# Air-powered balancing manipulator arm

**Who needs it and why**
- Municipal transport and water workshops lift pump and gear housings by hand or crane. The crane hook cannot reach under the hoods of washers and test benches.
- One person should guide a weightless-feeling part from pallet to bench.
- Workshops buy by open tender, against named standards and a price ceiling.

**Handling**
- Part: 60 kg, all of one weight per job, centre up to 70 mm from the middle of the grip
- Gripped by its sides, 190 to 240 mm apart, without marks; narrower parts after a reset with hand tools
- Working radius 2.5 m, turning all round without end
- Lift 1.33 m; part centre from 0.6 to 1.65 m above the floor
- Hand force at most 50 N; loaded part never faster than 0.6 m/s up or down

**Safety**
- Emergency stop to ISO 13850; closing the grip takes both hands (ISO 13851)
- If the air fails, the part stays gripped and at its height
- No release before the part rests on something
- If the part is lost, the arm rises 0.2 m at most
- A parked arm resists 30 N at the part

**Site**
- Indoors, damp and oily, 5 to 40 °C; no electric supply at the workplace
- Shop air, 5 to 7 bar, through a G1/2 connection
- Existing floor anchors: eight M16, at the corners and mid-sides of a 430 mm square
- Crane girders at 3.3 m
- Mass up to 450 kg

**Business**
- 80 a year, to order
- Tender price about €19,000, so €9,500 to build
- Bearings and seals in standard sizes, since tenders ask for spares from several makers

# The design

## What the load does

The part weighs 60 × 9.81 = 589 N. At full stretch the grip is 2,771 mm from the column's axis. With the 70 mm offset, the part tips the column with 589 × 2.84 = 1.67 kN m. The arm adds an estimated 2.0 kN m, so I design for 3.7 kN m.

I estimate that 91 kg of elbow, forearm and tool hang with the part. That makes 1.48 kN, and the hand may feel only 50 N of it. Friction and balance error therefore decide the layout.

## Carrying 1.5 kN without the hand feeling it

| Option | At the brief's limits | Result |
|---|---|---|
| Rope balancer on an overhead rail | A centre 70 mm off the grip tilts the part, and a rope cannot push it under a hood | Rejected |
| Mast with a sliding carriage | Rollers 400 mm apart carry 3.7 / 0.4 = 9.3 kN each; 1% rolling drag is 185 N | Rejected |
| Column with parallel links | Four pins, each with up to 30 kN on its bearings, 0.3% friction, 12.5 mm radius, over 1,400 mm: about 3 N | Chosen |

The two links are 1,400 mm long, with pins 165 mm apart, and keep the elbow and wrist axes upright. They swing from 25° below level to 32° above: 1,400 × (sin 25° + sin 32°) = 1,334 mm. With the pivot at 2,150 mm and the grip 1,045 mm below the upper elbow pin, the part's centre travels from 513 to 1,847 mm.

A 1,100 mm forearm swings 150° each way. The radius to the grip is smallest at the top: 1,400 cos 32° + 1,100 + 271 = 2,558 mm.

## One pressure for the whole lift

A cylinder pulls down a 415 mm tail on the upper link. Load and cylinder levers both follow the cosine of the link's angle, so one pressure balances every height. The cylinder's foot is 365 mm from the column's axis. The cylinder leans less than 3°, and its lever stays within about 1% of the cosine. That costs about 16 N at the part.

- Travel needed: 415 × 0.953 = 395 mm, from a 400 mm stroke.
- Pull needed: about 5.4 kN.
- A 125 mm bore with a 32 mm rod would need 5.4 kN / 11,470 mm² = 0.47 MPa. A 0.5 MPa supply leaves only 0.03 MPa for regulators and throttles.
- A 160 mm bore with a 40 mm rod needs 5.4 kN / 18,850 mm² = 0.29 MPa.

The empty arm needs about 0.18 MPa. Two precision regulators hold these pressures, and a selector sends one of them to a volume booster. The regulators end at 0.4 MPa, so the cylinder cannot overload the arm. At the top of the travel it gives 2.64 kN m against 1.9 needed.

## Links, forearm and column

- **Link pins:** with the forearm out to one side, each pin takes half of 1.4 kN m of roll through bearings 45.5 mm apart, 15 kN on each. With the vertical load, that bends the 25 mm pin with about 260 N m, or 170 MPa.
- **Upper link:** 70 × 50 × 6 tube. Beside the pivot boss, 2.1 kN m on 21.5 cm³ is about 100 MPa.
- **Forearm:** 50 × 50 × 8 tube. In front of the elbow flange each pick adds 589 × 1.346 = 792 N m; on 14.6 cm³ that is 54 MPa. This weld toe is ground smooth against fatigue.
- **Column:** 159 × 8 tube. Beside the pedestal's hand hole, 3.7 kN m on about 80 cm³ is 46 MPa.

## Turning by hand, parking by air

Slew, elbow and wrist need no motor. Each turns on two taper roller bearings set by a locknut. On the slew, 3.7 kN m over 215 mm puts 17 kN on each. A rotary union brings air up through the hollow slew shaft, because a hose loop would need an end stop.

- **Slew brake:** 63 mm cylinder, two linings at 126 mm. 2 × 0.5 × 1,560 N × 0.126 = 196 N m at 0.5 MPa.
- **Elbow brake:** 50 mm cylinder, one lining at 114 mm. 0.5 × 982 N × 0.114 = 56 N m.
- **Wrist:** a spring-loaded acetal ring drags with 5 N m. That holds a part 341 mm off the axis against a tilt of about 1°.

Bored guides take the drag off both brakes' piston rods.

## Gripping by friction

Two 50 mm cylinders pull with 2 × 1,649 mm² × 0.5 = 1,650 N. At a friction of 0.6, two polyurethane pads hold 1,980 N, 3.4 times the part's weight. Oil can cut that friction to 0.2, and the hold to 660 N. A centre 70 mm off adds 41 N m of twist, or 634 N at the pads' mean radius of 65 mm; with the weight that makes √(589² + 634²) = 865 N, and an oily part can slip. Twice that takes 2 × 865 / (2 × 0.2) = 4,325 N of pull, so the clamp needs larger cylinders, and its frame, jaw arms and rails must be worked out for them. The pads are 170 mm square and also resist the twist of an off-centre part. Both jaws rock two to three degrees to lie flat.

The jaws open from 170 to 270 mm. The moving arm can be screwed on in 40 mm steps for narrower parts.

## Pieces and processes

At 80 a year, the cost target rules out patterns and dies. The structure is laser-cut plate and stock tube, welded. Bearing seats, pin holes, mating faces and a few bolt holes are finished afterwards.

| Pieces | Material | Process |
|---|---|---|
| Base, ribs, brackets, fork, elbow seat, clamp plates | S235 | Laser-cut; pin holes reamed in line after welding |
| Pedestal and housing flanges | S235 | Laser-cut, turned, faced after welding |
| Column, links, forearm | S355 | Sawn tube, milled or drilled |
| Drop tube, handle arm; loop | S235 | Sawn tube; bent tube |
| Slew housing and shaft, link bosses, elbow housing, wrist sleeve | S355 | Turned |
| Elbow and wrist shafts | C45 | Turned, seats ground |
| Link, tail and foot pins | 42CrMo4 | Turned, ground; the two in bushes hardened |
| Brake discs | S235 | Laser-cut, ground, plated outside the tracks |
| Control box and door | DC01 | Laser-cut, folded, powder coated |
| Jaw pads | Polyurethane (TPU) | Routed from sheet |
| Friction ring; stop buffers | Acetal; rubber | Cut from sheet |

Bought: cylinders, valves, regulators, 8 litre receiver, union, bearings, seals, profile rails and screws.

## Air logic and hoses

- **Stop or air below 0.4 MPa:** a valve on the lift cylinder traps its air, and both brakes go on. Check valves keep brakes and jaws shut. Only the Start button on the handle frees the arm.
- **Release:** the cylinder first bleeds down. The jaws open only when its pressure shows that the load rests. A roller valve in the fork blocks release near the bottom, where the piston could land instead of the part.
- **Lost part:** a plunger in the near jaw locks the lift and opens the cylinder to a relief valve.

A 25 mm sleeve carries the tubes from the box along the lower link and forearm, with slack loops at the elbow and wrist.

## Assembly and service

Anchor the pedestal, bolt on the column with its slew unit, then add fork, links, cylinder, forearm and wrist. The clamp is built on the bench and hangs on two screws, so it comes off whole. Hand holes reach the rotary union and the shaft's fitting. Pressures and throttles are set last.

## Check against the brief

| Target | Verdict |
|---|---|
| 60 kg, 70 mm off centre | Met by calculation on dry parts, 1,980 N against 865; **missed** on oily ones, which can slip when off centre; pad friction on oily parts to be tested |
| Widths 190 to 240 mm; narrower after a reset | Met: 170 to 270 mm; 40 mm steps |
| No marks | To be tested |
| Radius 2.5 m, endless turning | Met: 2,558 mm at the worst height; no slew stop |
| Lift 1.33 m; centre 0.6 to 1.65 m | Met: 1,334 mm; 513 to 1,847 mm |
| Reach under hoods | Not shown: the grip is 271 mm in front of the drop tube's axis and 590 mm below the forearm's; the buyer must give the hoods' sizes |
| Hand force 50 N | To be tested: each 0.005 MPa of seal friction adds 28 N to the 16 N. With the pins' 3 N, seals and regulators together may take 0.0055 MPa; their makers must give figures |
| Loaded speed 0.6 m/s | To be tested: the exhaust throttle's 700 Nl/min gives 0.55 m/s. **Missed** if a tube tears: the hose-break valve shuts only at 900 Nl/min, or 0.71 m/s, and must shut below 760 |
| ISO 13850 | Latching stop, restart only by Start; the black lid behind it must become yellow; to be tested |
| ISO 13851 | Buttons 240 mm apart behind 40 mm shields, about 280 mm over the top; to be tested |
| Air failure | Lift and grip lock; leakage to be tested |
| No early release | Provided by the pressure interlock; to be tested |
| Rise after a lost part, 0.2 m | **Missed** if the part goes at once: about 0.3 m. About 0.1 m if it slides out. Both are estimates. A rod brake on the lift cylinder, tripped by the jaw's plunger, must stop the arm sooner; its delay has to be worked out and tested, and it makes the cylinder longer, so the foot bracket must move down |
| Parked, 30 N | **Missed** at the wrist, which has no brake: 5 N m / 0.341 m = 15 N turns it. Slew and elbow hold 31 N or more, even at 0.4 MPa, but the elbow only just, and only upright: 1° of tilt takes 24 of its 45 N m. Its tilt under load has to be worked out, and its lining's friction of 0.5 is to be tested. The wrist needs an air brake too, to hold at least 30 × 0.341 = 10.2 N m |
| Damp, oil, 5 to 40 °C | Sealed bearings, paint and plating; the stop buffers' natural rubber swells in oil and must become NBR; to be tested |
| No electricity; G1/2 air, 5 to 7 bar | Met: G1/2 thread in the pedestal, with a quick-coupling plug fitted |
| M16 anchors, 430 mm square | Met: eight 20 mm holes on that square; the buyer must say whether each anchor holds a pull of 4 kN |
| Girders at 3.3 m | Met: 2.93 m at the top |
| 450 kg | Met by estimate: about 380 kg as drawn |
| €9,500 at 80 a year | Not costed; stock plate and tube, one lift cylinder and hand-driven axes serve it |
| Standard bearings and seals | Bearings met: 32015, 32010, 32006, SL04 5005. Seals not shown: several makers must be found for the slew's 90 × 115 × 12 and the lift cylinder's |

Two more weak spots stay open. The loaded pressure suits one weight, so a part 5 kg lighter pulls up with 49 N, and the regulator must be set anew for each job. The lift cylinder has standard mounting faces, but its short body and second front port make it a special order, still to be priced. A third I can't accept: the elbow stops are sized for a 300 N push at the part; a free swing into them must be tested. First they must be sized for part and arm at walking pace, as a broken stop lets 60 kg swing on.

## Slipping parts, a jumping arm, a loose wrist, weak stops

The model that follows has none of the four changes yet: at the clamp, the lift cylinder, the wrist and the elbow stops. All four hold up its release, and their cost and weight are still to be added. The smaller changes to hose-break valve, stop lid and buffers aren't in it either.

design.py (build123d, millimetres) builds the pieces and their assembly, and ends with product, the parts list, where each made piece names the folder of its shop programs. Part 1 of 5:

FILE: design.py
"""Column-mounted pneumatic balancing manipulator with a plate clamp: 60 kg, 2.5 m radius, 1.33 m lift."""
from collections import namedtuple
from math import asin, atan2, cos, degrees, hypot, radians, sin, sqrt, tan

from build123d import *


# ---------------------------------------------------------------- axes and pose
PIVOT_Z, LINK, TAIL, LINK_GAP, REACH = 2150, 1400, 415, 165, 1100
SLEW, DROOP, ELBOW, WRIST = -30, 17, 97, -19
LIFT_DOWN, LIFT_UP = 25, 32  # from level
PAYLOAD, SUPPLY_BAR = 60, 7  # kg, with its centre within 70 of the pads' middle, and the highest air pressure

# ---------------------------------------------------------------- threads
Thread = namedtuple("Thread", "pitch core clear head nut_af nut_h")
M = {4: Thread(0.7, 3.3, 4.5, 7, 7, 3.2), 5: Thread(0.8, 4.2, 5.5, 8.5, 8, 4.7), 6: Thread(1, 5, 6.6, 10, 10, 5.2),
     8: Thread(1.25, 6.8, 9, 13, 13, 6.8), 10: Thread(1.5, 8.5, 11, 16, 16, 8.4), 12: Thread(1.75, 10.2, 13.5, 18, 18, 10.8),
     16: Thread(2, 14, 17.5, 24, 24, 14.8)}  # ISO metric coarse
WASHER = {12: (13, 24, 2.5), 16: (17, 30, 3)}  # ISO 7089
SINK = 2.24  # ISO 10642 head over thread
BUTTON_HEAD = {4: 7.6, 5: 9.5, 8: 14}  # ISO 7380
G12, G12_PITCH, G12_CORE = 20.955, 1.814, 19.1  # ISO 228 G1/2
G14, G14_PITCH = 13.157, 1.337  # ISO 228 G1/4
G18, G18_PITCH = 9.728, 0.907  # ISO 228 G1/8
GLAND_PITCH, GLAND_PLAY = 1.5, 0.5

# ---------------------------------------------------------------- pedestal
BASE, BASE_T, ANCHOR_PITCH, ANCHOR_H, DRAIN_D = 500, 20, 215, 95, 40
ANCHORS = [(x * ANCHOR_PITCH, y * ANCHOR_PITCH) for x in (-1, 0, 1) for y in (-1, 0, 1) if x or y]
COLUMN_D, COLUMN_WALL = 159, 8
COLUMN_R = COLUMN_D / 2
RIB_T, RIB_H, RIB_W, RIB_TIP, RIB_NOTCH = 12, 265, 120, 10, (25, 90)
FLANGE_Z, FLANGE_D, FLANGE_T, FLANGE_PCD, FLANGE_BOLTS, FLANGE_CLOCK = 620, 280, 18, 240, 8, 13
SPIGOT_D, FLANGE_SEAT_D, PILOT_PLAY, WELD_PREP = 140, 150, 0.3, 7
INLET_Z, UNION_D, UNION_L, UNION_AF, UNION_FORK_Z, UNION_FORK_W, UNION_FORK_T = 380, 44, 72, 36, 500, 58, 4
HAND_HOLE_W, HAND_HOLE_H, HAND_HOLE_Z, COVER_ARC, COVER_H, COVER_T, COVER_SCREW_Z = 80, 120, (490, 1010), 76, 170, 2, 72  # at the back

# ---------------------------------------------------------------- swivels: bearings, nuts and seals
Swivel = namedtuple("Swivel", "d D T cup nut_d nut_h washer_t pitch seal_d seal_w first second cone_fit cup_fit tongue_w tongue_r key_w")
SLEW_SET = Swivel(75, 115, 25, 19, 98, 13, 1.5, 2, 90, 12, 13, 228, 0.022, 0.04, 8, 34, 10)  # 32015, KM15, MB15; depths from the housing's mouth; m5 and N7
ELBOW_SET = Swivel(50, 80, 20, 15.5, 70, 11, 1.25, 1.5, 60, 8, 9, 60, 0.02, 0.035, 6, 22.5, 8)  # 32010, KM10, MB10
WRIST_SET = Swivel(30, 55, 17, 13, 45, 7, 1.25, 1.5, 40, 7, 8, 37, 0.015, 0.03, 5, 12.5, 6)  # 32006, KM6, MB6
CUP_SHOULDER, THREAD_OVER, RELIEF_W, TONGUE_PLAY, HUB_R = 10, 2, 3, 0.5, 2
CONE_PLAY = 0.01  # g6: the locknut slides the second cone to set the bearings
HOUSING_TOP, SLEW_HOUSING_L = 818, 253
SLEW_SHAFT_UP, SLEW_PORT_DEPTH, NIPPLE_DEPTH, NIPPLE_THREAD = 117, 18, 120, 10
DISC_T, SLEW_DISC_D, SLEW_DISC_BORE, DISC_PCD = 7.5, 300, 100, 137
PLATE_T, RUN_GAP, PILOT_D, PILOT_H, CAP_T, CAP_LEDGE = 12, 2, 30, 6, 3, 5
ELBOW_FLANGE_D, ELBOW_PCD, ELBOW_BODY_D, ELBOW_BODY_L, ELBOW_DISC_D = 190, 165, 105, 99, 260
ELBOW_HUB_D, ELBOW_HUB_H = 146, DISC_T - 0.2  # inside the disc, the shaft's flange is thicker by this
WRIST_FLANGE_D, WRIST_PCD, WRIST_BODY_D, WRIST_BODY_L, WRIST_BOLT_STEP = 148, 128, 72, 68, 45
SWIVEL_BOLTS = 6

# ---------------------------------------------------------------- end stops of elbow and wrist, and the wrist's friction ring
ELBOW_SWING, STOP_R, STOP_T, STOP_W, STOP_TIP_W, STOP_SCREW_Y, STOP_PIN_D, STOP_PIN_IN = 150, 63, 18, 70, 18, 22, 8, 12  # each way from straight
DOG_H, DOG_SHOULDER, DOG_NECK, STRIKER_H, STRIKER_FOOT, STRIKER_SINK, BUFFER_R, BUFFER_T = 73, 26, 31, 56, 14, 8.5, 82, 20
POST_R, POST_AT, POST_D, POST_L, POST_COLLAR_D, POST_COLLAR_L, POST_STUD, TOMMY_D = 62, 67.5, 14, 45, 20, 12, 11.5, 5
POST_BUFFER_D, POST_BUFFER_L = 28, 32
DRAG_SEAT_D, DRAG_D, DRAG_T, DRAG_PLAY, DRAG_FORK_W, DRAG_FORK_END = 64, 80, 6, 0.4, 34, 69
WAVE_IN, WAVE_OUT, WAVE_T, WAVE_H, WAVES = 65, 78, 1.5, 5, 4

# ---------------------------------------------------------------- brakes and the compact cylinders
Compact = namedtuple("Compact", "bore side holes stroke out")
SLEW_CYLINDER, ELBOW_CYLINDER, CLAMP_CYLINDER = Compact(63, 75, 60, 10, 14), Compact(50, 62, 48, 10, 8), Compact(50, 62, 48, 100, 16)
COMPACT_DEAD, COMPACT_ROD, COMPACT_CAP, COMPACT_PISTON = 46, 20, 14, 18
SLEW_BRAKE_R, ELBOW_BRAKE_R, BRAKE_GAP = 126, 114, 1
SHOE_BORE, SHOE_PLAY, SHOE_T, SHOE_STUD, LINING_T, ROD_HOLE = 30, 0.1, 15.5, 13, 4, 32
SHOE_D = SHOE_BORE - SHOE_PLAY
CALIPER_T, CALIPER_W, CALIPER_NOSE, CALIPER_IN, CALIPER_OUT, CALIPER_EAR = 12, 116, 148, 88, 172, 20
CALIPER_PIN_X, CALIPER_PIN_Y, CALIPER_PIN_D, CALIPER_FLOAT = 48, 110, 10, 4  # ISO 7379 shoulder screws; the float takes up gap and wear
CALIPER_FREE_D = 10.2  # one pin guides the bridge and takes the drag; the other only keeps it from turning, in this wider hole
JAW_W, JAW_LEG, JAW_IN, JAW_FLOOR, JAW_SCREW_X, JAW_SINK, SINK_BORE = 45, 20, 108, 14, 12, 8.5, 14
BRAKE_PLATE_T, SHOE_GUIDE_T, SHOE_GUIDE_IN, STUD_RELIEF_D, STUD_RELIEF = 8, 25, 96.5, 7.7, 3

# ---------------------------------------------------------------- upper column and fork
COLUMN_Z, COLUMN_TOP, RING_T, RING_Z = 830, 1800, 20, (840, 910)
HEAD, HEAD_T, HEAD_BOLTS, HEAD_DOWEL_Y = 220, 20, 180, 92
FORK_Z = COLUMN_TOP + 2 * HEAD_T
CHEEK_W, CHEEK_T, CHEEK_GAP, CHEEK_TOP, CHEEK_R = 200, 15, 76, 2318, 20
BRIDGE_Z, BRIDGE_L, BRIDGE_PITCH, FORK_SPACER_Z, SPACER_D, END_THREAD = 2300, 150, 57, 1904, 20, 18
BRACKET_Z, BRACKET_T, BRACKET_W, BRACKET_END, GUSSET_T, GUSSET_H, GUSSET_Y = 1048, 15, 76, 413, 8, 95, 20
FOOT_X, FOOT_Z, LUG_T, LUG_R, LUG_GAP = 365, 1108, 15, 40, 28
RAIL_L, RAIL_H, RAIL_T, RAIL_Z, RAIL_SCREW_X = 210, 30, 25, (1410, 1600), 94
RAIL_OUT = COLUMN_R + RAIL_T
FEED_Z, FEED_HOLE, GROMMET_BORE, RING_VENT, RING_VENT_D = 1335, 25, 18, (0, 58), 8
END_VALVE_X, END_VALVE_HOLES, END_VALVE_FOOT, END_VALVE_H, END_VALVE_THREAD = -84, 40, 6, 44, 10  # between the cheeks
ROLLER_D, ROLLER_STROKE, ROLLER_MEETS = 12, 7, 22.5  # the lower link meets the roller so many degrees below level

# ---------------------------------------------------------------- links
LINK_H, LINK_W, LINK_WALL, LINK_R, TAIL_OVER, TAIL_R, TAIL_SLOT_R, LOWER_OVER = 70, 50, 6, 8, 40, 8, 10, 40
TAIL_SLOTS = {-1: 105, 1: 45}  # the tail is forked: how far its lower and its upper wall are cut back from the pin
PIN_D, PIN_PLAY, PIN_CAP_D, PIN_CAP_T, RING_PLAY, PIN_LEAD, HOLE_LEAD = 25, 0.02, 32, 6, 0.2, 2, 1
BOSS_D, BOSS_L = 56, 74
EYE_D, EYE_W, EYE_STEP, EYE_RING_D, EYE_FIT = 47, 30, 0.5, 31, 0.025  # SL04 5005 bearings in N7 seats: the outer ring is a step narrower each side
CIRCLIP_D, CIRCLIP_T, CIRCLIP_GROOVE = 49.5, 1.75, 1.85  # DIN 472
EYE_SIDE_PLAY, COLLAR_PLAY = 0.25, 0.4
EYE_BACK = CHEEK_GAP / 2 - EYE_SIDE_PLAY - EYE_W
CIRCLIP_Z = EYE_BACK + EYE_STEP
LINK_TIES = (-390, -755, -1120)
ELBOW_CHEEK_W, ELBOW_CHEEK_R, ELBOW_CHEEK_H, ELBOW_SHOULDER, ELBOW_SPACERS = 130, 42, 285, 72, (-85, -250)

# ---------------------------------------------------------------- lift cylinder, 160 x 400: mounting holes, rod thread and ports to ISO 15552
CYL_BORE, CYL_STROKE, CYL_CAP, CYL_CAP_T, CYL_L, CYL_BARREL, CYL_TIE = 160, 400, 180, 54, 520, 170, 140
CYL_BOSS_D, CYL_BOSS_H, CYL_FLOOR, CYL_PISTON, CYL_ROD, CYL_PORT_X, CYL_PORT_D = 60, 57, 40, 40, 40, -12, 26
CYL_COLLAR_D, CYL_COLLAR_H, NEEDLE_D, NEEDLE_L, NEEDLE_X, NEEDLE_IN = 68, 10, 12, 8, 26, 10
ROD_THREAD, ROD_PITCH, ROD_THREAD_L, ROD_NUT_H, ROD_NUT_AF, ROD_IN = 36, 2, 72, 18, 50, 40
PINS_CLOSED, FOOT_RISE, FOOT_PLATE_T, FOOT_LUG_T, FOOT_LUG_W, FOOT_LUG_R = 820, 57, 20, 25, 140, 32
ROD_EYE_D, ROD_EYE_DOWN, ROD_EYE_UP, ROD_EYE_W, ROD_EYE_FLAT, ROD_EYE_THREAD = 46, 125, 26, 36, 60, 46
BUSH_D, BUSH_L, BUSH_FIT = 28, 25, 0.05

# ---------------------------------------------------------------- forearm, drop tube, handle
ARM, ARM_R, DROP_WALL, ARM_OVER, END_PLATE_T = 50, 7, 4, 50, 3
FOREARM_WALL, FOREARM_R = 8, 10  # hot-finished hollow section to EN 10210
FOREARM_TIES = (-240, -535, -820)
SEAT_Z = -ELBOW_CHEEK_H - PLATE_T  # heights from here on count from the upper elbow pin
ELBOW_FACE_Z = SEAT_Z - ELBOW_BODY_L - RUN_GAP - PLATE_T
FOREARM_Z = ELBOW_FACE_Z - DISC_T - PLATE_T - ARM / 2
WRIST_FACE_Z = FOREARM_Z - ARM / 2 - PLATE_T
DROP_FACE_Z = WRIST_FACE_Z - PLATE_T - RUN_GAP - WRIST_BODY_L
DROP_END_Z, DROP_TIE_Z, HANDLE_Z, TOOL_Z = -1105, -727, -822, -1045
DROP_L = DROP_FACE_Z - PLATE_T - DROP_END_Z
HANDLE_PLATE, HANDLE_PLATE_T, HANDLE_BOLTS = 84, 8, 64
HANDLE_ARM, HANDLE_ARM_WALL, HANDLE_ARM_END, LOOP_X, HANDLE_TIES = 30, 4, 254, 240, (80, 115)
LOOP_D, LOOP_WALL, LOOP_W, LOOP_L, LOOP_R, LOOP_TILT = 20, 2, 400, 260, 40, 58
POD_W, POD_H, POD_L, POD_WALL, POD_R, POD_END_T, POD_AT, POD_Y, POD_STUB_D = 80, 50, 116, 4, 6, 4, 140, 105, 16
POD_WINDOW, POD_LID, POD_LID_T, POD_SCREWS, POD_GLAND_Z, BUTTON_D = (92, 60), (112, 70), 2, (102, 56), -8, 22
BUTTONS = [(-24, 15), (8, -15), (31, 13)]  # down the slope and outward. Near box: grip, start, release; far box: grip, park, stop
SHIELD_W, SHIELD_L, SHIELD_H = 36, 34, 40  # inside; ISO 13851: a cord from one grip button over the shields to the other is longer than 260

# ---------------------------------------------------------------- clamp: x toward the handle, y along the stroke
FRAME_X, FRAME_NEAR, FRAME_FAR, FRAME_H, FRAME_NECK, FRAME_STEP = -117, -215, 245, 176, 152, -60
STUB, STUB_WALL, STUB_VENT_D, PAD_W, PAD_LAND, PAD_SCREW_Y, PAD_DOWEL_Y = 40, 5, 6, 92, 7, 35, 10  # the land takes a 5 mm fillet weld
PAD_H = STUB + 2 * PAD_LAND
GUIDE_Z, GUIDE_L, GUIDE_W, GUIDE_H, GUIDE_PITCH, GUIDE_EDGE, GUIDE_STACK = 48, 340, 15, 12.5, 60, 20, 24  # EG15 rail
GUIDE_SINK, BLOCK_W, BLOCK_L, BLOCK_HOLES, BLOCK_Y = 5.5, 34, 57, 26, (-182, -22)
GUIDE_HOLES = [GUIDE_EDGE + k * GUIDE_PITCH for k in range(6)]
GUIDE_SEAT, RAIL_SEAT_W, RAIL_SEAT_OVER, BLOCK_SEAT_W = 1, 20, 10, 36  # milled into frame and carriage
GUIDE_X = FRAME_X - PLATE_T + GUIDE_SEAT
CARRIAGE_X, CARRIAGE_FAR = GUIDE_X - GUIDE_STACK + GUIDE_SEAT, 30
CLAMP_STROKE, CLAMP_X, MOUNT_Y, MOUNT_W, MOUNT_H, MOUNT_SCREWS = CLAMP_CYLINDER.stroke, -84, -47, 66, 184, (-20, 0, 20)
CLAMP_Z = (PAD_H + CLAMP_CYLINDER.side) / 2 + 1
YOKE_T, YOKE_W, YOKE_END, SMALL_PIN_D, SMALL_PIN_PLAY, CLIP_D, CLIP_T, CLIP_GROOVE = 10, 26, -68, 12, 0.06, 10, 1.2, 1.25  # DIN 6799 clips
YOKE_Y = FRAME_NEAR + YOKE_W / 2  # at full stroke the yoke stays 25 from frame and mount: no finger is caught
KNUCKLE_D, KNUCKLE_NOSE, KNUCKLE_HOLE, PIN_HEAD_D, PIN_HEAD_T = 22, 12, 13, 17, 3
KNUCKLE_EYE = MOUNT_Y - CLAMP_CYLINDER.out - CLAMP_STROKE - YOKE_Y
KNUCKLE_L = KNUCKLE_EYE + KNUCKLE_NOSE
ARM_T, ARM_IN, ARM_FOOT_W, ARM_FOOT_H, ARM_SCREW_IN, ARM_PITCH, ARM_ROWS = 10, 143, 72, 170, 19, 40, (-72, -24, 24, 72)
ARM_X = CARRIAGE_X - PLATE_T - ARM_T
RIB_Z, ARM_L, ARM_TIP_L, ARM_TIP_W, WEB_T, WEB_L, ARM_POST, ARM_POST_D, LIMIT_AT = 42, 150, 22, 22, 8, 75, (116, 48), 12, 141
JAW_PIN, JAW_BACK, JAW_LUG_R, LUG_PLAY, LIMIT_SCREW, CLIP_PLAY = (98, 29), 5, 14, 0.8, 25, 0.8  # the pin's place on the rib
JAW, JAW_T, JAW_PAD_T, JAW_SCREW_PITCH, FAR_JAW_L, FAR_JAW_R, FAR_SHIFT, SENSOR_X, SENSOR_D = 170, 10, 8, 70, 218, 30, 30, -48, 12
JAW_R, PAD_BORE, PLUNGER_OUT = 6, 10, 3
RISER_T = FRAME_X - CARRIAGE_X
ARM_COLUMNS = [-ARM_IN - ARM_SCREW_IN + k * ARM_PITCH for k in range(-1, 5)]
FAR_COLUMNS = [ARM_IN + FAR_SHIFT + ARM_SCREW_IN + k * ARM_PITCH for k in range(2)]

# ---------------------------------------------------------------- control box: x right, y up, z out of the back wall
BOX_Z, BOX_W, BOX_H, BOX_LIP, SHEET, BEND_R = 1485, 280, 376, 15, 1.5, 1.5
DOOR_W, DOOR_H, DOOR_FACE, DOOR_RIM, GASKET_T, GASKET_SHUT, GASKET_W, GASKET_IN = 285, 381, 200, 18, 8, 6, 6, 7
BOX_D = DOOR_FACE - SHEET - GASKET_SHUT
BEND_OUT = BEND_R + SHEET
HINGE_D, HINGE_L, HINGE_Y, DOOR_OPEN = 10, 30, 150, 190  # the door opens until its rim meets the hinges
HINGE_X, HINGE_Z = -DOOR_W / 2 - HINGE_D / 2, DOOR_FACE - DOOR_RIM + 1
LOCK_X, LOCK_Y, LOCK_L, LOCK_W, LOCK_HOLE, LOCK_KEY_Y, LOCK_SCREWS = 82, -3, 96, 28, 20, -14, (-36, 30)
CAM_L, CAM_W, CAM_T, CAM_WING_L, CAM_WING_W, CAM_RAMP = 50, 18, 4, 22, 12, 3
BOX_SCREWS = [(x * RAIL_SCREW_X, z - BOX_Z) for x in (-1, 1) for z in RAIL_Z]
FEED_AT, TANK_FEED_AT = (0, FEED_Z - BOX_Z), (-105, 165)
FLOOR_GLANDS = [(5, 85, 32), (79, 110, 32), (-45, 85, 20)]  # x, z, thread
FLOOR_VENTS, VENT_D = [(x, 140) for x in range(-60, 61, 20)], 8  # the valves exhaust into the box
WALL_KNOBS, WALL_KNOB_Z, WALL_VALVES, WALL_VALVE_Z, VALVE_HOLES = (103, 9), 57, (-63, -127), 83, 28
SHUT_OFF_Y, SHUT_OFF_Z, SHUT_OFF_HOLES, SHUT_OFF_HOLE = 35, 125, 56, 30  # in the left wall
PANEL_W, PANEL_H, PANEL_T, PANEL_GAP, PANEL_SPACER_D = 240, 340, 5, 10, 18
PANEL_Z = SHEET + PANEL_GAP + PANEL_T
FILTER_AT, BOOSTER_AT, MANIFOLD_AT = (-80, -15), (36, -115), (-5, -20)
REGULATORS_AT, PANEL_VALVES_AT = [(-70, 72), (15, 95)], [(78, 148), (75, 55), (72, 15), (70, -25)]
TWO_HAND_AT, SHUTTLES_AT = (-38, -85), [(48, -59), (85, 92), (-45, -150)]
UNIT_HOLES, MANIFOLD_HOLES, MANIFOLD_PORTS = 38, 130, [15 * (k - 3.5) for k in range(8)]
TANK_D, TANK_L, TANK_Z, TANK_FOOT_T = 170, 400, 1505, 4
BUNDLE_D, SLEEVE_D, POD_SLEEVE_D, LIFT_TUBE_D, TIE_RISE = 25, 20, 12, 14, 9


# ================================================================ sketch and feature helpers
def half_section(*corners):
    """Half section about Z. Corners are (diameter, z), or (diameter, z, chamfer)."""
    spots = [Vector(c[0] / 2, c[1]) for c in corners]
    points = []
    for k, (corner, here) in enumerate(zip(corners, spots)):
        beside = (spots[k - 1], spots[(k + 1) % len(spots)])
        points += [here + (n - here).normalized() * corner[2] for n in beside] if len(corner) == 3 else [here]
    with BuildSketch(Plane.XZ) as section:
        Polygon(*points, align=None)
    return section.sketch


def ring_section(inner, outer, z0, z1, edge=0.0):
    e = (edge,) if edge else ()
    return half_section((inner, z0, *e), (outer, z0, *e), (outer, z1, *e), (inner, z1, *e))


def tube_section(w, h, wall, r, plane=Plane.XY):
    with BuildSketch(plane) as section:
        RectangleRounded(w, h, r)
        RectangleRounded(w - 2 * wall, h - 2 * wall, max(r - wall, 0.5), mode=Mode.SUBTRACT)
    return section.sketch


def folded_section(plane, *points):
    """Section of folded sheet along its middle line."""
    with BuildSketch(plane) as section:
        with BuildLine():
            FilletPolyline(*points, radius=BEND_R + SHEET / 2)
        trace(line_width=SHEET)
    return section.sketch


def drill_depth(d, depth):
    return depth + 3 * M[d].pitch


def tapped(d, depth):
    """A blind tapped hole, from z = 0 down."""
    core, floor = M[d].core, -drill_depth(d, depth)
    with BuildPart() as hole:
        revolve(half_section((0, 0), (d, 0), (d, -depth), (core, -depth), (core, floor), (0, floor)), Axis.Z)
    return hole.part


def drilled(d, depth):
    """A blind hole with the drill's point, from z = 0 down."""
    with BuildPart() as hole:
        revolve(half_section((0, 0), (d, 0), (d, -depth), (0, -depth - 0.3 * d)), Axis.Z)
    return hole.part


def facing(at, way):
    return Location(Plane(origin=at, z_dir=way))


def on_circle(pcd, count, start=0):
    return [(pcd / 2 * cos(radians(start + k * 360 / count)), pcd / 2 * sin(radians(start + k * 360 / count))) for k in range(count)]


def square(pitch, x=0, y=0):
    return [(x + a * pitch / 2, y + b * pitch / 2) for a in (-1, 1) for b in (-1, 1)]


def shaft_length(s):
    """From the housing's mouth to the end of the locknut's thread."""
    return s.second + s.T + s.washer_t + s.nut_h + THREAD_OVER


def keyway_floor(s):
    return s.tongue_r - TONGUE_PLAY


def stud(length):
    """Corners of an M10 stud with its relief, under z = 0."""
    return [(0, -length), (10, -length, 1), (10, -STUD_RELIEF), (STUD_RELIEF_D, -STUD_RELIEF), (STUD_RELIEF_D, 0)]


UP = (Align.CENTER, Align.CENTER, Align.MIN)
DOWN = (Align.CENTER, Align.CENTER, Align.MAX)
LEFT = (Align.MIN, Align.CENTER)
CUT = Mode.SUBTRACT


# ================================================================ pedestal
def make_base_plate():
    with BuildPart() as p:
        with BuildSketch():
            RectangleRounded(BASE, BASE, 5)
            Circle(DRAIN_D / 2, mode=CUT)
            with Locations(*ANCHORS):
                Circle(10, mode=CUT)
        extrude(amount=BASE_T)
    return p.part


PEDESTAL_L = FLANGE_Z - FLANGE_T - BASE_T


def tube_with_hand_hole(length, z):
    with BuildPart() as p:
        revolve(ring_section(COLUMN_D - 2 * COLUMN_WALL, COLUMN_D, 0, length), Axis.Z)
        with BuildSketch(Plane.XZ):
            with Locations((0, z)):
                SlotOverall(HAND_HOLE_H, HAND_HOLE_W, rotation=90)
        extrude(amount=-COLUMN_D, mode=CUT)
        with Locations(*[facing((0, COLUMN_R, z + k * COVER_SCREW_Z), (0, 1, 0)) for k in (-1, 1)]):
            Hole(2.5, 2 * COLUMN_WALL)
    return p.part


def make_hand_hole_cover():
    """About the column's axis, facing +y"""
    with BuildPart() as p:
        revolve(Rot(0, 0, 90 - COVER_ARC / 2) * ring_section(COLUMN_D, COLUMN_D + 2 * COVER_T, -COVER_H / 2, COVER_H / 2), Axis.Z, COVER_ARC)
        with Locations(*[facing((0, COLUMN_R, k * COVER_SCREW_Z), (0, 1, 0)) for k in (-1, 1)]):
            Hole(M[6].clear / 2, 2 * COVER_T)
    return p.part


def make_union_fork():
    """Welded inside the pedestal's cover; it keeps the rotary union's body from turning"""
    with BuildPart() as p:
        with BuildSketch():
            with Locations((0, -UNION_AF / 2)):
                Rectangle(UNION_FORK_W, COLUMN_D, align=(Align.CENTER, Align.MIN))
            Circle(COLUMN_R, mode=Mode.INTERSECT)
            RectangleRounded(UNION_AF + 2, UNION_D + 6, 3, mode=CUT)
        extrude(amount=UNION_FORK_T)
    return p.part


def make_pedestal_tube():
    with BuildPart() as p:
        add(tube_with_hand_hole(PEDESTAL_L, HAND_HOLE_Z[0] - BASE_T))
        with Locations(facing((0, COLUMN_R, INLET_Z - BASE_T), (0, 1, 0))):
            Hole(G12 / 2, 2 * COLUMN_WALL)  # G1/2 air inlet
    return p.part


def make_base_rib():
    with BuildPart() as p:
        with BuildSketch():
            Polygon((RIB_NOTCH[0], 0), (RIB_W, 0), (RIB_W, RIB_TIP), (RIB_TIP, RIB_H), (0, RIB_H), (0, RIB_NOTCH[1]), align=None)
        extrude(amount=RIB_T)
    return p.part


def column_flange(seat, bevel):
    bore = seat + PILOT_PLAY
    with BuildPart() as p:
        revolve(half_section((bore, 0, 1), (FLANGE_D, 0), (FLANGE_D, FLANGE_T), (bore, FLANGE_T, bevel)), Axis.Z)
        with Locations(*on_circle(FLANGE_PCD, FLANGE_BOLTS)):
            Hole(M[16].clear / 2)
    return p.part


def make_pedestal_flange():
    return column_flange(SPIGOT_D, 0.5)  # face and bore are turned after welding


def make_housing_flange():
    return column_flange(FLANGE_SEAT_D, WELD_PREP)  # the weld lies in the bevel; face, spigot and cup seats are turned after welding


# ================================================================ slew unit: z = 0 at the housing's mouth, +z into it
def housing_bore(s, length):
    """Two cup seats with a shoulder between them, from the far end back to the mouth."""
    seat, waist = s.D - s.cup_fit, s.D - CUP_SHOULDER
    return [(seat, length, 1), (seat, s.second), (waist, s.second), (waist, s.first + s.T), (seat, s.first + s.T), (seat, 0, 1)]


SLEW_BODY_L = HOUSING_TOP - FLANGE_Z - FLANGE_T
SHORT_THREAD = 14


def make_slew_housing():
    under = SLEW_BODY_L + FLANGE_T
    with BuildPart() as p:
        revolve(half_section((COLUMN_D, 0, 1), (COLUMN_D, SLEW_BODY_L), (FLANGE_SEAT_D, SLEW_BODY_L), (FLANGE_SEAT_D, under, 1),
                             (SPIGOT_D, under), (SPIGOT_D, SLEW_HOUSING_L, 2), *housing_bore(SLEW_SET, SLEW_HOUSING_L)), Axis.Z)
        with Locations(*[facing((x, y, 0), (0, 0, -1)) for x, y in on_circle(DISC_PCD, SWIVEL_BOLTS)]):
            add(tapped(6, SHORT_THREAD), mode=CUT)
        with Locations(facing((0, -COLUMN_R, NIPPLE_DEPTH), (0, -1, 0))):
            add(tapped(8, NIPPLE_THREAD), mode=CUT)  # grease nipple
            Hole(M[8].core / 2, 30)
    return p.part


def seat_end(s):
    """Where the bearing seats end and the thread's relief begins."""
    return s.second + s.T - 2


def cone_seats(s):
    """(diameter, from, to) of the tight seat and of the sliding one."""
    step = s.first + s.T + 2
    return [(s.d + s.cone_fit, s.first, step), (s.d - CONE_PLAY, step, seat_end(s))]


def shaft_journal(s):
    """Seal land, bearing seats, thread relief and locknut thread."""
    relief, root = seat_end(s), s.d - 2 * s.pitch
    seats = [(d, z) for d, *ends in cone_seats(s) for z in ends]
    return [(s.seal_d, s.first, 1), *seats, (root, relief), (root, relief + RELIEF_W), (s.d, relief + RELIEF_W), (s.d, shaft_length(s), s.pitch)]


def keyway_end(s):
    """The centre of the slot's round end."""
    return seat_end(s) + 1


def keyway(s):
    """Flat-bottomed slot for the tongue of a tab washer to ISO 2982-2."""
    with BuildPart() as slot:
        with BuildSketch(Plane.YZ.offset(keyway_floor(s))):
            with Locations((0, shaft_length(s))):
                SlotCenterToCenter(2 * (shaft_length(s) - keyway_end(s)), s.key_w, rotation=90)
        extrude(amount=s.d / 2)
    return slot.part


def make_slew_shaft():
    s, end = SLEW_SET, shaft_length(SLEW_SET)
    top = -SLEW_SHAFT_UP
    with BuildPart() as p:
        revolve(half_section((s.seal_d, top, 1), *shaft_journal(s), (G12, end), (G12, end - SLEW_PORT_DEPTH), (G12_CORE, end - SLEW_PORT_DEPTH),
                             (G12_CORE, top + SLEW_PORT_DEPTH), (G12, top + SLEW_PORT_DEPTH), (G12, top)), Axis.Z)
        add(keyway(s), mode=CUT)
    return p.part


def make_slew_disc():
    with BuildPart() as p:
        revolve(ring_section(SLEW_DISC_BORE, SLEW_DISC_D, 0, DISC_T), Axis.Z)
        with Locations(*[(x, y, DISC_T) for x, y in on_circle(DISC_PCD, SWIVEL_BOLTS)]):
            CounterSinkHole(M[6].clear / 2, SINK * 3, counter_sink_angle=90)
    return p.part


# ================================================================ brakes
DISC_TOP = HOUSING_TOP + DISC_T
SHOE_STACK = SHOE_T + LINING_T
CALIPER_TOP = DISC_TOP + BRAKE_GAP + SHOE_STACK + SLEW_CYLINDER.out
CALIPER_JAW_Z = HOUSING_TOP - BRAKE_GAP - LINING_T - JAW_FLOOR
CALIPER_JAW_H = CALIPER_TOP - CALIPER_T - CALIPER_JAW_Z
JAW_SCREWS = [(x * JAW_SCREW_X, -CALIPER_OUT + JAW_LEG / 2) for x in (-1, 1)]
CALIPER_PINS = [(x * CALIPER_PIN_X, -CALIPER_PIN_Y) for x in (-1, 1)]
SLEW_BRAKE_SCREWS = square(SLEW_CYLINDER.holes, 0, -SLEW_BRAKE_R)


def make_caliper_plate():
    """Welded to the column. Its bore guides the shoe and takes the drag off the piston rod"""
    half = [(CALIPER_W / 2, 0), (CALIPER_W / 2, -CALIPER_PIN_Y - CALIPER_EAR / 2), (JAW_W / 2, -CALIPER_NOSE)]
    with BuildPart() as p:
        with BuildSketch():
            Polygon(*[(-x, y) for x, y in half], *reversed(half), align=None)
            Circle(COLUMN_R, mode=CUT)
        extrude(amount=CALIPER_T)
        with Locations((0, -SLEW_BRAKE_R)):
            Hole(SHOE_BORE / 2)
        with Locations(*CALIPER_PINS):
            Hole(4)
    return p.part


def make_caliper_bridge():
    """Carries cylinder and jaw, and floats up on two pins, so that both linings pinch the disc alike."""
    with BuildPart() as p:
        with BuildSketch():
            with Locations((0, -CALIPER_IN)):
                RectangleRounded(SLEW_CYLINDER.side + 1, CALIPER_OUT - CALIPER_IN, 4, align=(Align.CENTER, Align.MAX))
            with Locations((0, -CALIPER_PIN_Y)):
                SlotOverall(CALIPER_W, CALIPER_EAR)
            with Locations((0, -SLEW_BRAKE_R)):
                Circle(ROD_HOLE / 2, mode=CUT)
        extrude(amount=CALIPER_T)
        for size, places in ((6, SLEW_BRAKE_SCREWS), (8, JAW_SCREWS), (CALIPER_PIN_D, CALIPER_PINS[:1]), (CALIPER_FREE_D, CALIPER_PINS[1:])):
            with Locations(*places):
                Hole(size / 2)
    return p.part


def make_caliper_jaw():
    """y = 0 on the column's axis, z = 0 underneath; the lower lining is bonded on its floor."""
    with BuildPart() as p:
        with Locations((0, -CALIPER_OUT, 0)):
            Box(JAW_W, CALIPER_OUT - JAW_IN, JAW_FLOOR, align=(Align.CENTER, Align.MIN, Align.MIN))
            Box(JAW_W, JAW_LEG, CALIPER_JAW_H, align=(Align.CENTER, Align.MIN, Align.MIN))
        with Locations(*[facing((x, y, 0), (0, 0, -1)) for x, y in JAW_SCREWS]):
            CounterBoreHole(M[8].clear / 2, SINK_BORE / 2, JAW_SINK)
    return p.part


def make_brake_shoe():
    """z = 0 on the rod's end; the lining is bonded on top."""
    with BuildPart() as p:
        revolve(half_section(*stud(SHOE_STUD), (SHOE_D, 0, 0.5), (SHOE_D, SHOE_T, 0.5), (0, SHOE_T)), Axis.Z)
    return p.part


BRAKE_BOLTS = on_circle(ELBOW_PCD, SWIVEL_BOLTS)[4:]
ELBOW_BRAKE_SCREWS = square(ELBOW_CYLINDER.holes, 0, -ELBOW_BRAKE_R)
SHOE_GUIDE_SCREWS = ELBOW_BRAKE_SCREWS[::2]


def make_elbow_brake_plate():
    ear_x, ear_y = BRAKE_BOLTS[1]
    side = ELBOW_CYLINDER.side / 2 + 2
    out = -ELBOW_BRAKE_R - side
    with BuildPart() as p:
        with BuildSketch() as s:
            Polygon((-ear_x - 15, ear_y + 14), (-ear_x - 15, ear_y - 14), (-side, ear_y - 38), (-side, out), (side, out),
                    (side, ear_y - 38), (ear_x + 15, ear_y - 14), (ear_x + 15, ear_y + 14), align=None)
            fillet(s.vertices(), 4)
        extrude(amount=BRAKE_PLATE_T)
        with Locations(*BRAKE_BOLTS):
            Hole(M[10].clear / 2)
        with Locations(*ELBOW_BRAKE_SCREWS):
            Hole(M[8].clear / 2)
    return p.part


def make_shoe_guide():
    """Screwed under the elbow's brake cylinder; y = 0 on the elbow's axis. Its bore takes the drag off the piston rod."""
    side = ELBOW_CYLINDER.side
    with BuildPart() as p:
        with BuildSketch():
            with Locations((0, -SHOE_GUIDE_IN)):
                RectangleRounded(side, ELBOW_BRAKE_R + side / 2 - SHOE_GUIDE_IN, 6, align=(Align.CENTER, Align.MAX))
        extrude(amount=SHOE_GUIDE_T)
        with Locations((0, -ELBOW_BRAKE_R)):
            Hole(SHOE_BORE / 2)
        with Locations(*SHOE_GUIDE_SCREWS):
            Hole(M[8].clear / 2)
    return p.part


# ================================================================ upper column
def make_column_tube():
    with BuildPart() as p:
        add(tube_with_hand_hole(COLUMN_TOP - COLUMN_Z, HAND_HOLE_Z[1] - COLUMN_Z))
        with Locations(facing((0, -COLUMN_R, FEED_Z - COLUMN_Z), (0, -1, 0))):
            Hole(FEED_HOLE / 2, 2 * COLUMN_WALL)
    return p.part


def make_column_ring():
    """Welded to the slew shaft, dressed to the tube's bore, and welded into the column's mouth with an 8 mm fillet"""
    with BuildPart() as p:
        with BuildSketch():
            Circle((COLUMN_D - 2 * COLUMN_WALL - PILOT_PLAY) / 2)
            Circle((SLEW_SET.seal_d + PILOT_PLAY) / 2, mode=CUT)
            with Locations(RING_VENT):
                Circle(RING_VENT_D / 2, mode=CUT)
        extrude(amount=RING_T)
    return p.part


def make_steady_ring():
    """The same ring at the shaft's top, welded to the tube through the hand hole: the two bear the arm's moment as a couple"""
    return make_column_ring()


HEAD_DOWELS = [(0, y * HEAD_DOWEL_Y) for y in (-1, 1)]
END_VALVE_SCREWS = [(END_VALVE_X, y * END_VALVE_HOLES / 2) for y in (-1, 1)]


def make_head_plate():
    with BuildPart() as p:
        with BuildSketch():
            RectangleRounded(HEAD, HEAD, 6)
            Circle(20, mode=CUT)  # for the end valve's tubes
        extrude(amount=HEAD_T)
        with Locations(*square(HEAD_BOLTS)):
            Hole(M[12].clear / 2)
        with Locations(*HEAD_DOWELS):
            Hole(5)
        with Locations(*[(x, y, HEAD_T) for x, y in END_VALVE_SCREWS]):
            add(tapped(5, END_VALVE_THREAD), mode=CUT)
    return p.part


def make_bracket_plate():
    with BuildPart() as p:
        with BuildSketch():
            Rectangle(BRACKET_END, BRACKET_W, align=LEFT)
            Circle(COLUMN_R, mode=CUT)
        extrude(amount=BRACKET_T)
    return p.part


def make_bracket_gusset():
    root = sqrt(COLUMN_R ** 2 - GUSSET_Y ** 2)
    with BuildPart() as p:
        with BuildSketch():
            Polygon((root, 0), (root, -GUSSET_H), (root + 20, -GUSSET_H), (BRACKET_END - 10, -8), (BRACKET_END - 10, 0), align=None)
        extrude(amount=GUSSET_T)
    return p.part


def make_bracket_lug():
    with BuildPart() as p:
        with BuildSketch():
            Circle(LUG_R)
            Rectangle(2 * LUG_R, FOOT_Z - BRACKET_Z - BRACKET_T, align=(Align.CENTER, Align.MAX))
        extrude(amount=LUG_T)
        Hole(PIN_D / 2)
    return p.part


def make_mounting_rail():
    with BuildPart() as p:
        Box(RAIL_L, RAIL_H, RAIL_T, align=UP)
        with Locations((-RAIL_SCREW_X, 0), (RAIL_SCREW_X, 0)):
            Hole(4)
    return p.part


# ================================================================ fork and elbow seat: cheeks have the upper pin at their origin
LINK_PINS = [(0, 0), (0, -LINK_GAP)]
FORK_SCREWS = [(k * BRIDGE_PITCH, BRIDGE_Z - PIVOT_Z) for k in (-1, 0, 1)] + [(0, FORK_SPACER_Z - PIVOT_Z)]
ELBOW_SCREWS = [(0, z) for z in ELBOW_SPACERS]


def make_fork_cheek():
    with BuildPart() as p:
        with BuildSketch() as s:
            with Locations((0, FORK_Z - PIVOT_Z)):
                Rectangle(CHEEK_W, CHEEK_TOP - FORK_Z, align=(Align.CENTER, Align.MIN))
            fillet(s.vertices().group_by(Axis.Y)[-1], CHEEK_R)
        extrude(amount=CHEEK_T)
        with Locations(*[(x, y, CHEEK_T) for x, y in LINK_PINS]):
            CounterSinkHole(PIN_D / 2, PIN_D / 2 + HOLE_LEAD, counter_sink_angle=90)
        with Locations(*[(x, y, CHEEK_T) for x, y in FORK_SCREWS]):
            CounterSinkHole(M[8].clear / 2, SINK * 4, counter_sink_angle=90)
    return p.part


BRIDGE_HOLES = [((k * BRIDGE_PITCH, side * CHEEK_GAP / 2, CHEEK_T / 2), (0, side, 0)) for k in (-1, 0, 1) for side in (-1, 1)]


def make_fork_bridge():
    with BuildPart() as p:
        Box(BRIDGE_L, CHEEK_GAP, CHEEK_T, align=UP)
        with Locations(*[facing(*h) for h in BRIDGE_HOLES]):
            add(tapped(8, END_THREAD), mode=CUT)
    return p.part


def tapped_pin(d, length, lead=1):
    with BuildPart() as p:
        revolve(half_section((0, -length / 2), (d, -length / 2, lead), (d, length / 2, lead), (0, length / 2)), Axis.Z)
        with Locations(*[facing((0, 0, end * length / 2), (0, 0, end)) for end in (-1, 1)]):
            add(tapped(8, END_THREAD), mode=CUT)
    return p.part


def make_cheek_spacer():
    return tapped_pin(SPACER_D, CHEEK_GAP)


def make_elbow_cheek():
    half = ELBOW_CHEEK_W / 2
    touch = asin(ELBOW_CHEEK_R / hypot(half, ELBOW_SHOULDER)) - atan2(half, ELBOW_SHOULDER)
    x, y = ELBOW_CHEEK_R * cos(touch), -ELBOW_CHEEK_R * sin(touch)
    with BuildPart() as p:
        with BuildSketch():
            with BuildLine():
                Polyline((-x, y), (-half, -ELBOW_SHOULDER), (-half, -ELBOW_CHEEK_H), (half, -ELBOW_CHEEK_H), (half, -ELBOW_SHOULDER), (x, y))
                ThreePointArc((x, y), (0, ELBOW_CHEEK_R), (-x, y))
            make_face()
        extrude(amount=CHEEK_T)
        with Locations(*[(x, y, CHEEK_T) for x, y in LINK_PINS]):
            CounterSinkHole(PIN_D / 2, PIN_D / 2 + HOLE_LEAD, counter_sink_angle=90)
        with Locations(*[(x, y, CHEEK_T) for x, y in ELBOW_SCREWS]):
            CounterSinkHole(M[8].clear / 2, SINK * 4, counter_sink_angle=90)
    return p.part


def pilot_flange(d, t, holes, pilot=PILOT_D):
    """Round plate with a pilot bore; holes are (diameter, place)."""
    with BuildPart() as p:
        revolve(ring_section(pilot + PILOT_PLAY, d, 0, t), Axis.Z)
        for size, at in holes:
            with Locations(at):
                Hole(size / 2)
    return p.part


ELBOW_BOLTS = on_circle(ELBOW_PCD, SWIVEL_BOLTS)
WRIST_BOLTS = [at for at in on_circle(WRIST_PCD, 360 // WRIST_BOLT_STEP) if abs(at[1]) > ARM / 2]  # three each side, clear of the forearm's welds
OVER_TUBE = [at for at in ELBOW_BOLTS if abs(at[1]) < ARM / 2]
BESIDE_TUBE = [at for at in ELBOW_BOLTS if at not in OVER_TUBE]
DOG_SCREWS, STRIKER_SCREWS = [[(side * STOP_R, k * STOP_SCREW_Y) for k in (-1, 1)] for side in (-1, 1)]


def make_elbow_plate():
    return pilot_flange(ELBOW_FLANGE_D, PLATE_T, [(M[10].clear, at) for at in ELBOW_BOLTS] + [(M[8].clear, at) for at in DOG_SCREWS])


def make_stop_dog():
    """Hangs by its top edge, y = 0, under the elbow housing's flange; a spring pin takes the shear"""
    half = [(STOP_W / 2, 0), (STOP_W / 2, -DOG_SHOULDER), (STOP_TIP_W / 2, -DOG_NECK), (STOP_TIP_W / 2, -DOG_H)]
    with BuildPart() as p:
        with BuildSketch():
            Polygon(*[(-x, y) for x, y in half], *reversed(half), align=None)
        extrude(amount=STOP_T)
        with Locations(*[facing((y, 0, STOP_T / 2), (0, 1, 0)) for _, y in DOG_SCREWS]):
            add(tapped(8, END_THREAD), mode=CUT)
        with Locations(facing((0, 0, STOP_T / 2), (0, 1, 0))):
            add(drilled(STOP_PIN_D, STOP_PIN_IN + 1), mode=CUT)
    return p.part


def make_stop_striker():
    """Stands on its foot, y = 0, on the elbow shaft's flange, screwed and pinned like the dog"""
    half = [(STOP_W / 2, 0), (STOP_W / 2, STRIKER_FOOT), (STOP_TIP_W / 2, STRIKER_FOOT), (STOP_TIP_W / 2, STRIKER_H)]
    with BuildPart() as p:
        with BuildSketch() as s:
            Polygon(*half, *[(-x, y) for x, y in reversed(half)], align=None)
            fillet(s.vertices().group_by(Axis.Y)[1].sort_by(Axis.X)[1:3], 2)
        extrude(amount=STOP_T)
        with Locations(*[facing((y, STRIKER_FOOT, STOP_T / 2), (0, 1, 0)) for _, y in STRIKER_SCREWS]):
            CounterBoreHole(M[8].clear / 2, SINK_BORE / 2, STRIKER_SINK)
        with Locations(facing((0, 0, STOP_T / 2), (0, -1, 0))):
            add(drilled(STOP_PIN_D, STOP_PIN_IN + 1), mode=CUT)
    return p.part


def make_stop_buffer():
    """About the elbow's axis. Two layers of rubber, 70 Shore A, wrap the dog's tip; each end meets a side of the striker flat on"""
    flank = radians(180 - ELBOW_SWING)
    apex = STOP_TIP_W / 2 / sin(flank)
    with BuildPart() as p:
        with BuildSketch():
            Circle(BUFFER_R)
            Circle(STOP_R - STOP_T / 2, mode=CUT)
            Polygon((apex, 0), *[(apex + BUFFER_R, k * BUFFER_R * tan(flank)) for k in (-1, 1)], align=None, mode=Mode.INTERSECT)
            Rectangle(STOP_R + STOP_T / 2, STOP_TIP_W, align=LEFT, mode=CUT)
        extrude(amount=BUFFER_T)
    return p.part


def make_forearm_flange():
    return pilot_flange(ELBOW_FLANGE_D, PLATE_T, [(M[10].clear, at) for at in BESIDE_TUBE] + [(10, at) for at in OVER_TUBE])


def make_elbow_disc():
    return pilot_flange(ELBOW_DISC_D, DISC_T, [(M[10].clear, at) for at in ELBOW_BOLTS], ELBOW_HUB_D)


def make_wrist_flange():
    return pilot_flange(WRIST_FLANGE_D, PLATE_T, [(M[8].clear, at) for at in WRIST_BOLTS])


# ================================================================ links: x = 0 at the fork's pin, the pins along y
def link_tube(back):
    nose = -LINK - LINK_H / 2 - 1
    with BuildPart() as p:
        extrude(tube_section(LINK_W, LINK_H, LINK_WALL, LINK_R, Plane.YZ.offset(nose)), amount=back - nose)
        with BuildSketch(Plane.XZ):
            with Locations((-LINK, 0)):
                Circle(LINK_H / 2)
                Rectangle(LINK + back, LINK_H, align=LEFT)
        extrude(amount=LINK_W, both=True, mode=Mode.INTERSECT)
        with Locations(Plane.XZ), Locations((0, 0), (-LINK, 0)):
            Hole((BOSS_D + PILOT_PLAY) / 2)
    return p.part


def make_upper_link():
    with BuildPart() as p:
        add(link_tube(TAIL + TAIL_OVER))
        with Locations(Plane.XZ), Locations((TAIL, 0)):
            Hole(PIN_D / 2)
        for side, back in TAIL_SLOTS.items():
            with BuildSketch(Plane.XY.offset(side * LINK_H / 2)):
                with Locations((TAIL - back, 0)):
                    RectangleRounded(back + 2 * TAIL_OVER, LINK_W - 2 * LINK_WALL, TAIL_SLOT_R, align=LEFT)
            extrude(amount=-side * (LINK_WALL + 2), mode=CUT)
        with BuildSketch(Plane.XZ):
            with Locations((TAIL + TAIL_OVER - TAIL_R, 0)):
                Rectangle(2 * TAIL_R, LINK_H + 2, align=LEFT)
                SlotOverall(LINK_H, 2 * TAIL_R, rotation=90, mode=CUT)
        extrude(amount=LINK_W, both=True, mode=CUT)
    return p.part


def make_lower_link():
    with BuildPart() as p:
        add(link_tube(LOWER_OVER))
        with Locations(*[(x, 0, -LINK_H / 2) for x in LINK_TIES]):
            Hole(2, LINK_WALL + 1)
    return p.part

def link_boss_blank():
    with BuildPart() as p:
        revolve(ring_section(EYE_D - EYE_FIT, BOSS_D, -BOSS_L / 2, BOSS_L / 2, 1), Axis.Z)
    return p.part


def make_link_boss():
    with BuildPart() as p:
        add(link_boss_blank())
        for side in (-1, 1):
            revolve(ring_section(EYE_D - 1, CIRCLIP_D, side * CIRCLIP_Z, side * (CIRCLIP_Z - CIRCLIP_GROOVE)), Axis.Z, mode=CUT)
    return p.part


LINK_GRIP, FOOT_GRIP = CHEEK_GAP + 2 * CHEEK_T, LUG_GAP + 2 * LUG_T
PIN_OVER = 0.6  # the caps are tightened on the pin's ends, and squeeze no fork


def make_link_pin():
    return tapped_pin(PIN_D - PIN_PLAY, LINK_GRIP + PIN_OVER, PIN_LEAD)


def bush_pin(grip):
    """Drilled through, so that no blind corner cracks in the quench."""
    with BuildPart() as p:
        add(tapped_pin(PIN_D - 2 * PIN_PLAY, grip + PIN_OVER))
        Hole(M[8].core / 2)
    return p.part


def make_tail_pin():
    return bush_pin(LINK_W)


def make_foot_pin():
    return bush_pin(FOOT_GRIP)


def make_pin_cap():
    with BuildPart() as p:
        revolve(half_section((0, 0), (PIN_CAP_D, 0), (PIN_CAP_D, PIN_CAP_T, 1), (0, PIN_CAP_T)), Axis.Z)
        with Locations((0, 0, PIN_CAP_T)):
            CounterSinkHole(M[8].clear / 2, SINK * 4, counter_sink_angle=90)
    return p.part


def make_distance_sleeve():
    """Between the inner rings. Its collar lies between the circlips, and holds it in line until the pin is in"""
    bore, collar, side = PIN_D + RING_PLAY, EYE_D - COLLAR_PLAY, CIRCLIP_Z - CIRCLIP_GROOVE - COLLAR_PLAY
    half = [(bore, EYE_BACK, 0.5), (EYE_RING_D, EYE_BACK), (EYE_RING_D, side), (collar, side, 0.5)]
    with BuildPart() as p:
        revolve(half_section(*half, *[(d, -z, *edge) for d, z, *edge in reversed(half)]), Axis.Z)
    return p.part


# ================================================================ the lift cylinder's ends
def make_foot_plate():
    with BuildPart() as p:
        with BuildSketch():
            RectangleRounded(CYL_CAP, CYL_CAP, 6)
        extrude(amount=FOOT_PLATE_T)
        with Locations(*square(CYL_TIE)):
            Hole(M[16].clear / 2)
    return p.part


def make_foot_lug():
    half = FOOT_LUG_W / 2
    touch = radians(90) - (atan2(FOOT_RISE, half) + asin(FOOT_LUG_R / hypot(half, FOOT_RISE)))
    x, y = FOOT_LUG_R * cos(touch), -FOOT_LUG_R * sin(touch)
    with BuildPart() as p:
        with BuildSketch():
            with BuildLine():
                Polyline((x, y), (half, FOOT_RISE), (-half, FOOT_RISE), (-x, y))
                ThreePointArc((-x, y), (0, -FOOT_LUG_R), (x, y))
            make_face()
        extrude(amount=FOOT_LUG_T)
        Hole(BUSH_D / 2)
    return p.part


def rod_eye_blank():
    """M36 x 2 from below."""
    low, core = -ROD_EYE_DOWN, ROD_THREAD - ROD_PITCH
    thread_end, floor = low + ROD_EYE_THREAD, low + ROD_EYE_THREAD + 3 * ROD_PITCH
    with BuildPart() as p:
        revolve(half_section((ROD_THREAD, low), (ROD_EYE_D, low, 1), (ROD_EYE_D, ROD_EYE_UP, 10), (0, ROD_EYE_UP), (0, floor), (core, floor),
                             (core, thread_end), (ROD_THREAD, thread_end)), Axis.Z)
    return p.part


def make_rod_eye():
    """The pin's axis is y."""
    with BuildPart() as p:
        add(rod_eye_blank())
        with Locations(*[(0, side * (ROD_EYE_W + ROD_EYE_D) / 2, -ROD_EYE_FLAT) for side in (-1, 1)]):
            Box(ROD_EYE_D, ROD_EYE_D, ROD_EYE_DOWN, align=UP, mode=CUT)
        with Locations(Plane.XZ):
            Hole(BUSH_D / 2)
    return p.part


# ================================================================ elbow and wrist swivels: z = 0 at the housing's mouth, +z into it
FLANGE_FACE = -RUN_GAP - PLATE_T
POST_HOLES = [(POST_R * cos(radians(a)), -POST_R * sin(radians(a))) for a in (0, POST_AT)]  # in the wrist's shaft, and in its sleeve


def swivel_shaft(s, flange_d, bolts, clear, pilot_h, hub=()):
    """hub: corners between the pilot and the flange's face."""
    inner, tip = -RUN_GAP, FLANGE_FACE - pilot_h
    with BuildPart() as p:
        revolve(half_section((0, tip), (PILOT_D, tip, 1), *(hub or [(PILOT_D, FLANGE_FACE)]), (flange_d, FLANGE_FACE, 0.5), (flange_d, inner, 0.5),
                             (s.seal_d, inner), *shaft_journal(s), (0, shaft_length(s))), Axis.Z)
        fillet(p.edges().filter_by(GeomType.CIRCLE).filter_by_position(Axis.Z, inner, inner).sort_by(SortBy.RADIUS)[0], HUB_R)
        add(keyway(s), mode=CUT)
        with Locations(*bolts):
            Hole(clear / 2)
    return p.part


def swivel_housing(s, body_d, length, flange_d, bolts, clear, nose=()):
    """nose: corners between the mouth and the body."""
    under, recess = length - PLATE_T, s.D + CAP_LEDGE
    with BuildPart() as p:
        revolve(half_section(*(nose or [(body_d, 0, 1)]), (body_d, under), (flange_d, under, 0.5), (flange_d, length, 0.5), (recess, length, 0.5),
                             (recess, length - CAP_T), *housing_bore(s, length - CAP_T)), Axis.Z)
        with Locations(*bolts):
            Hole(clear / 2)
    return p.part


def swivel_cap(s):
    """Shuts the housing against dirt and centres the plate that is bolted over it"""
    d, under = s.D + CAP_LEDGE - 0.2, 0.1 - CAP_T
    with BuildPart() as p:
        revolve(half_section((0, under), (d, under, 0.5), (d, 0), (PILOT_D, 0), (PILOT_D, PILOT_H, 1), (0, PILOT_H)), Axis.Z)
    return p.part


def make_elbow_shaft():
    hub_face = FLANGE_FACE - ELBOW_HUB_H
    hub = [(PILOT_D, hub_face), (ELBOW_HUB_D, hub_face, 0.5), (ELBOW_HUB_D, FLANGE_FACE)]
    with BuildPart() as p:
        add(swivel_shaft(ELBOW_SET, ELBOW_FLANGE_D, ELBOW_BOLTS, M[10].clear, DISC_T + PILOT_H, hub))
        with Locations(*STRIKER_SCREWS):
            Hole(4)
        with Locations((STOP_R, 0)):
            Hole(STOP_PIN_D / 2)
    return p.part


def make_elbow_housing():
    with BuildPart() as p:
        add(swivel_housing(ELBOW_SET, ELBOW_BODY_D, ELBOW_BODY_L, ELBOW_FLANGE_D, ELBOW_BOLTS, M[10].clear))
        with Locations(*DOG_SCREWS):
            Hole(M[8].clear / 2)
        with Locations((-STOP_R, 0)):
            Hole(STOP_PIN_D / 2)
    return p.part


def make_elbow_cap():
    return swivel_cap(ELBOW_SET)


def make_wrist_shaft():
    with BuildPart() as p:
        add(swivel_shaft(WRIST_SET, WRIST_FLANGE_D, WRIST_BOLTS, M[8].clear, PILOT_H))
        with Locations(POST_HOLES[0]):
            Hole(5)
    return p.part


DRAG_Z = WAVE_H - RUN_GAP


def make_wrist_sleeve():
    """The friction ring runs on the bare shoulder behind its mouth."""
    nose = [(DRAG_SEAT_D, 0, 0.5), (DRAG_SEAT_D, DRAG_Z + DRAG_T), (WRIST_BODY_D, DRAG_Z + DRAG_T)]
    with BuildPart() as p:
        add(swivel_housing(WRIST_SET, WRIST_BODY_D, WRIST_BODY_L, WRIST_FLANGE_D, WRIST_BOLTS, M[8].clear, nose))
        with Locations(POST_HOLES[1]):
            Hole(5)
    return p.part


def make_stop_post():
    """One hangs from the wrist's upper flange and one stands on the lower; the cross hole takes a tommy bar"""
    with BuildPart() as p:
        revolve(half_section(*stud(POST_STUD), (POST_COLLAR_D, 0), (POST_COLLAR_D, POST_COLLAR_L, 0.5), (POST_D, POST_COLLAR_L), (POST_D, POST_L, 1), (0, POST_L)), Axis.Z)
        with Locations(facing((0, 0, POST_L - TOMMY_D), (1, 0, 0))):
            Hole(TOMMY_D / 2)
    return p.part


def make_friction_ring():
    """Its fork holds on the upper stop post. Under the wave spring's 600 N it drags with 5 N m, so the loaded wrist stays where it is let go."""
    with BuildPart() as p:
        with BuildSketch():
            Circle(DRAG_D / 2)
            Rectangle(DRAG_FORK_END, DRAG_FORK_W, align=LEFT)
            Circle((DRAG_SEAT_D + DRAG_PLAY) / 2, mode=CUT)
            with Locations((DRAG_FORK_END, 0)):
                SlotCenterToCenter(2 * (DRAG_FORK_END - POST_R), POST_COLLAR_D + DRAG_PLAY, mode=CUT)
        extrude(amount=DRAG_T)
    return p.part


def make_wrist_cap():
    return swivel_cap(WRIST_SET)


# ================================================================ forearm, drop tube and handle
def make_forearm():
    with BuildPart() as p:
        extrude(tube_section(ARM, ARM, FOREARM_WALL, FOREARM_R, Plane.YZ.offset(-REACH - ARM_OVER)), amount=REACH + 2 * ARM_OVER)
        with Locations(*[(x, 0, -ARM / 2) for x in FOREARM_TIES]):
            Hole(2, FOREARM_WALL + 1)
    return p.part
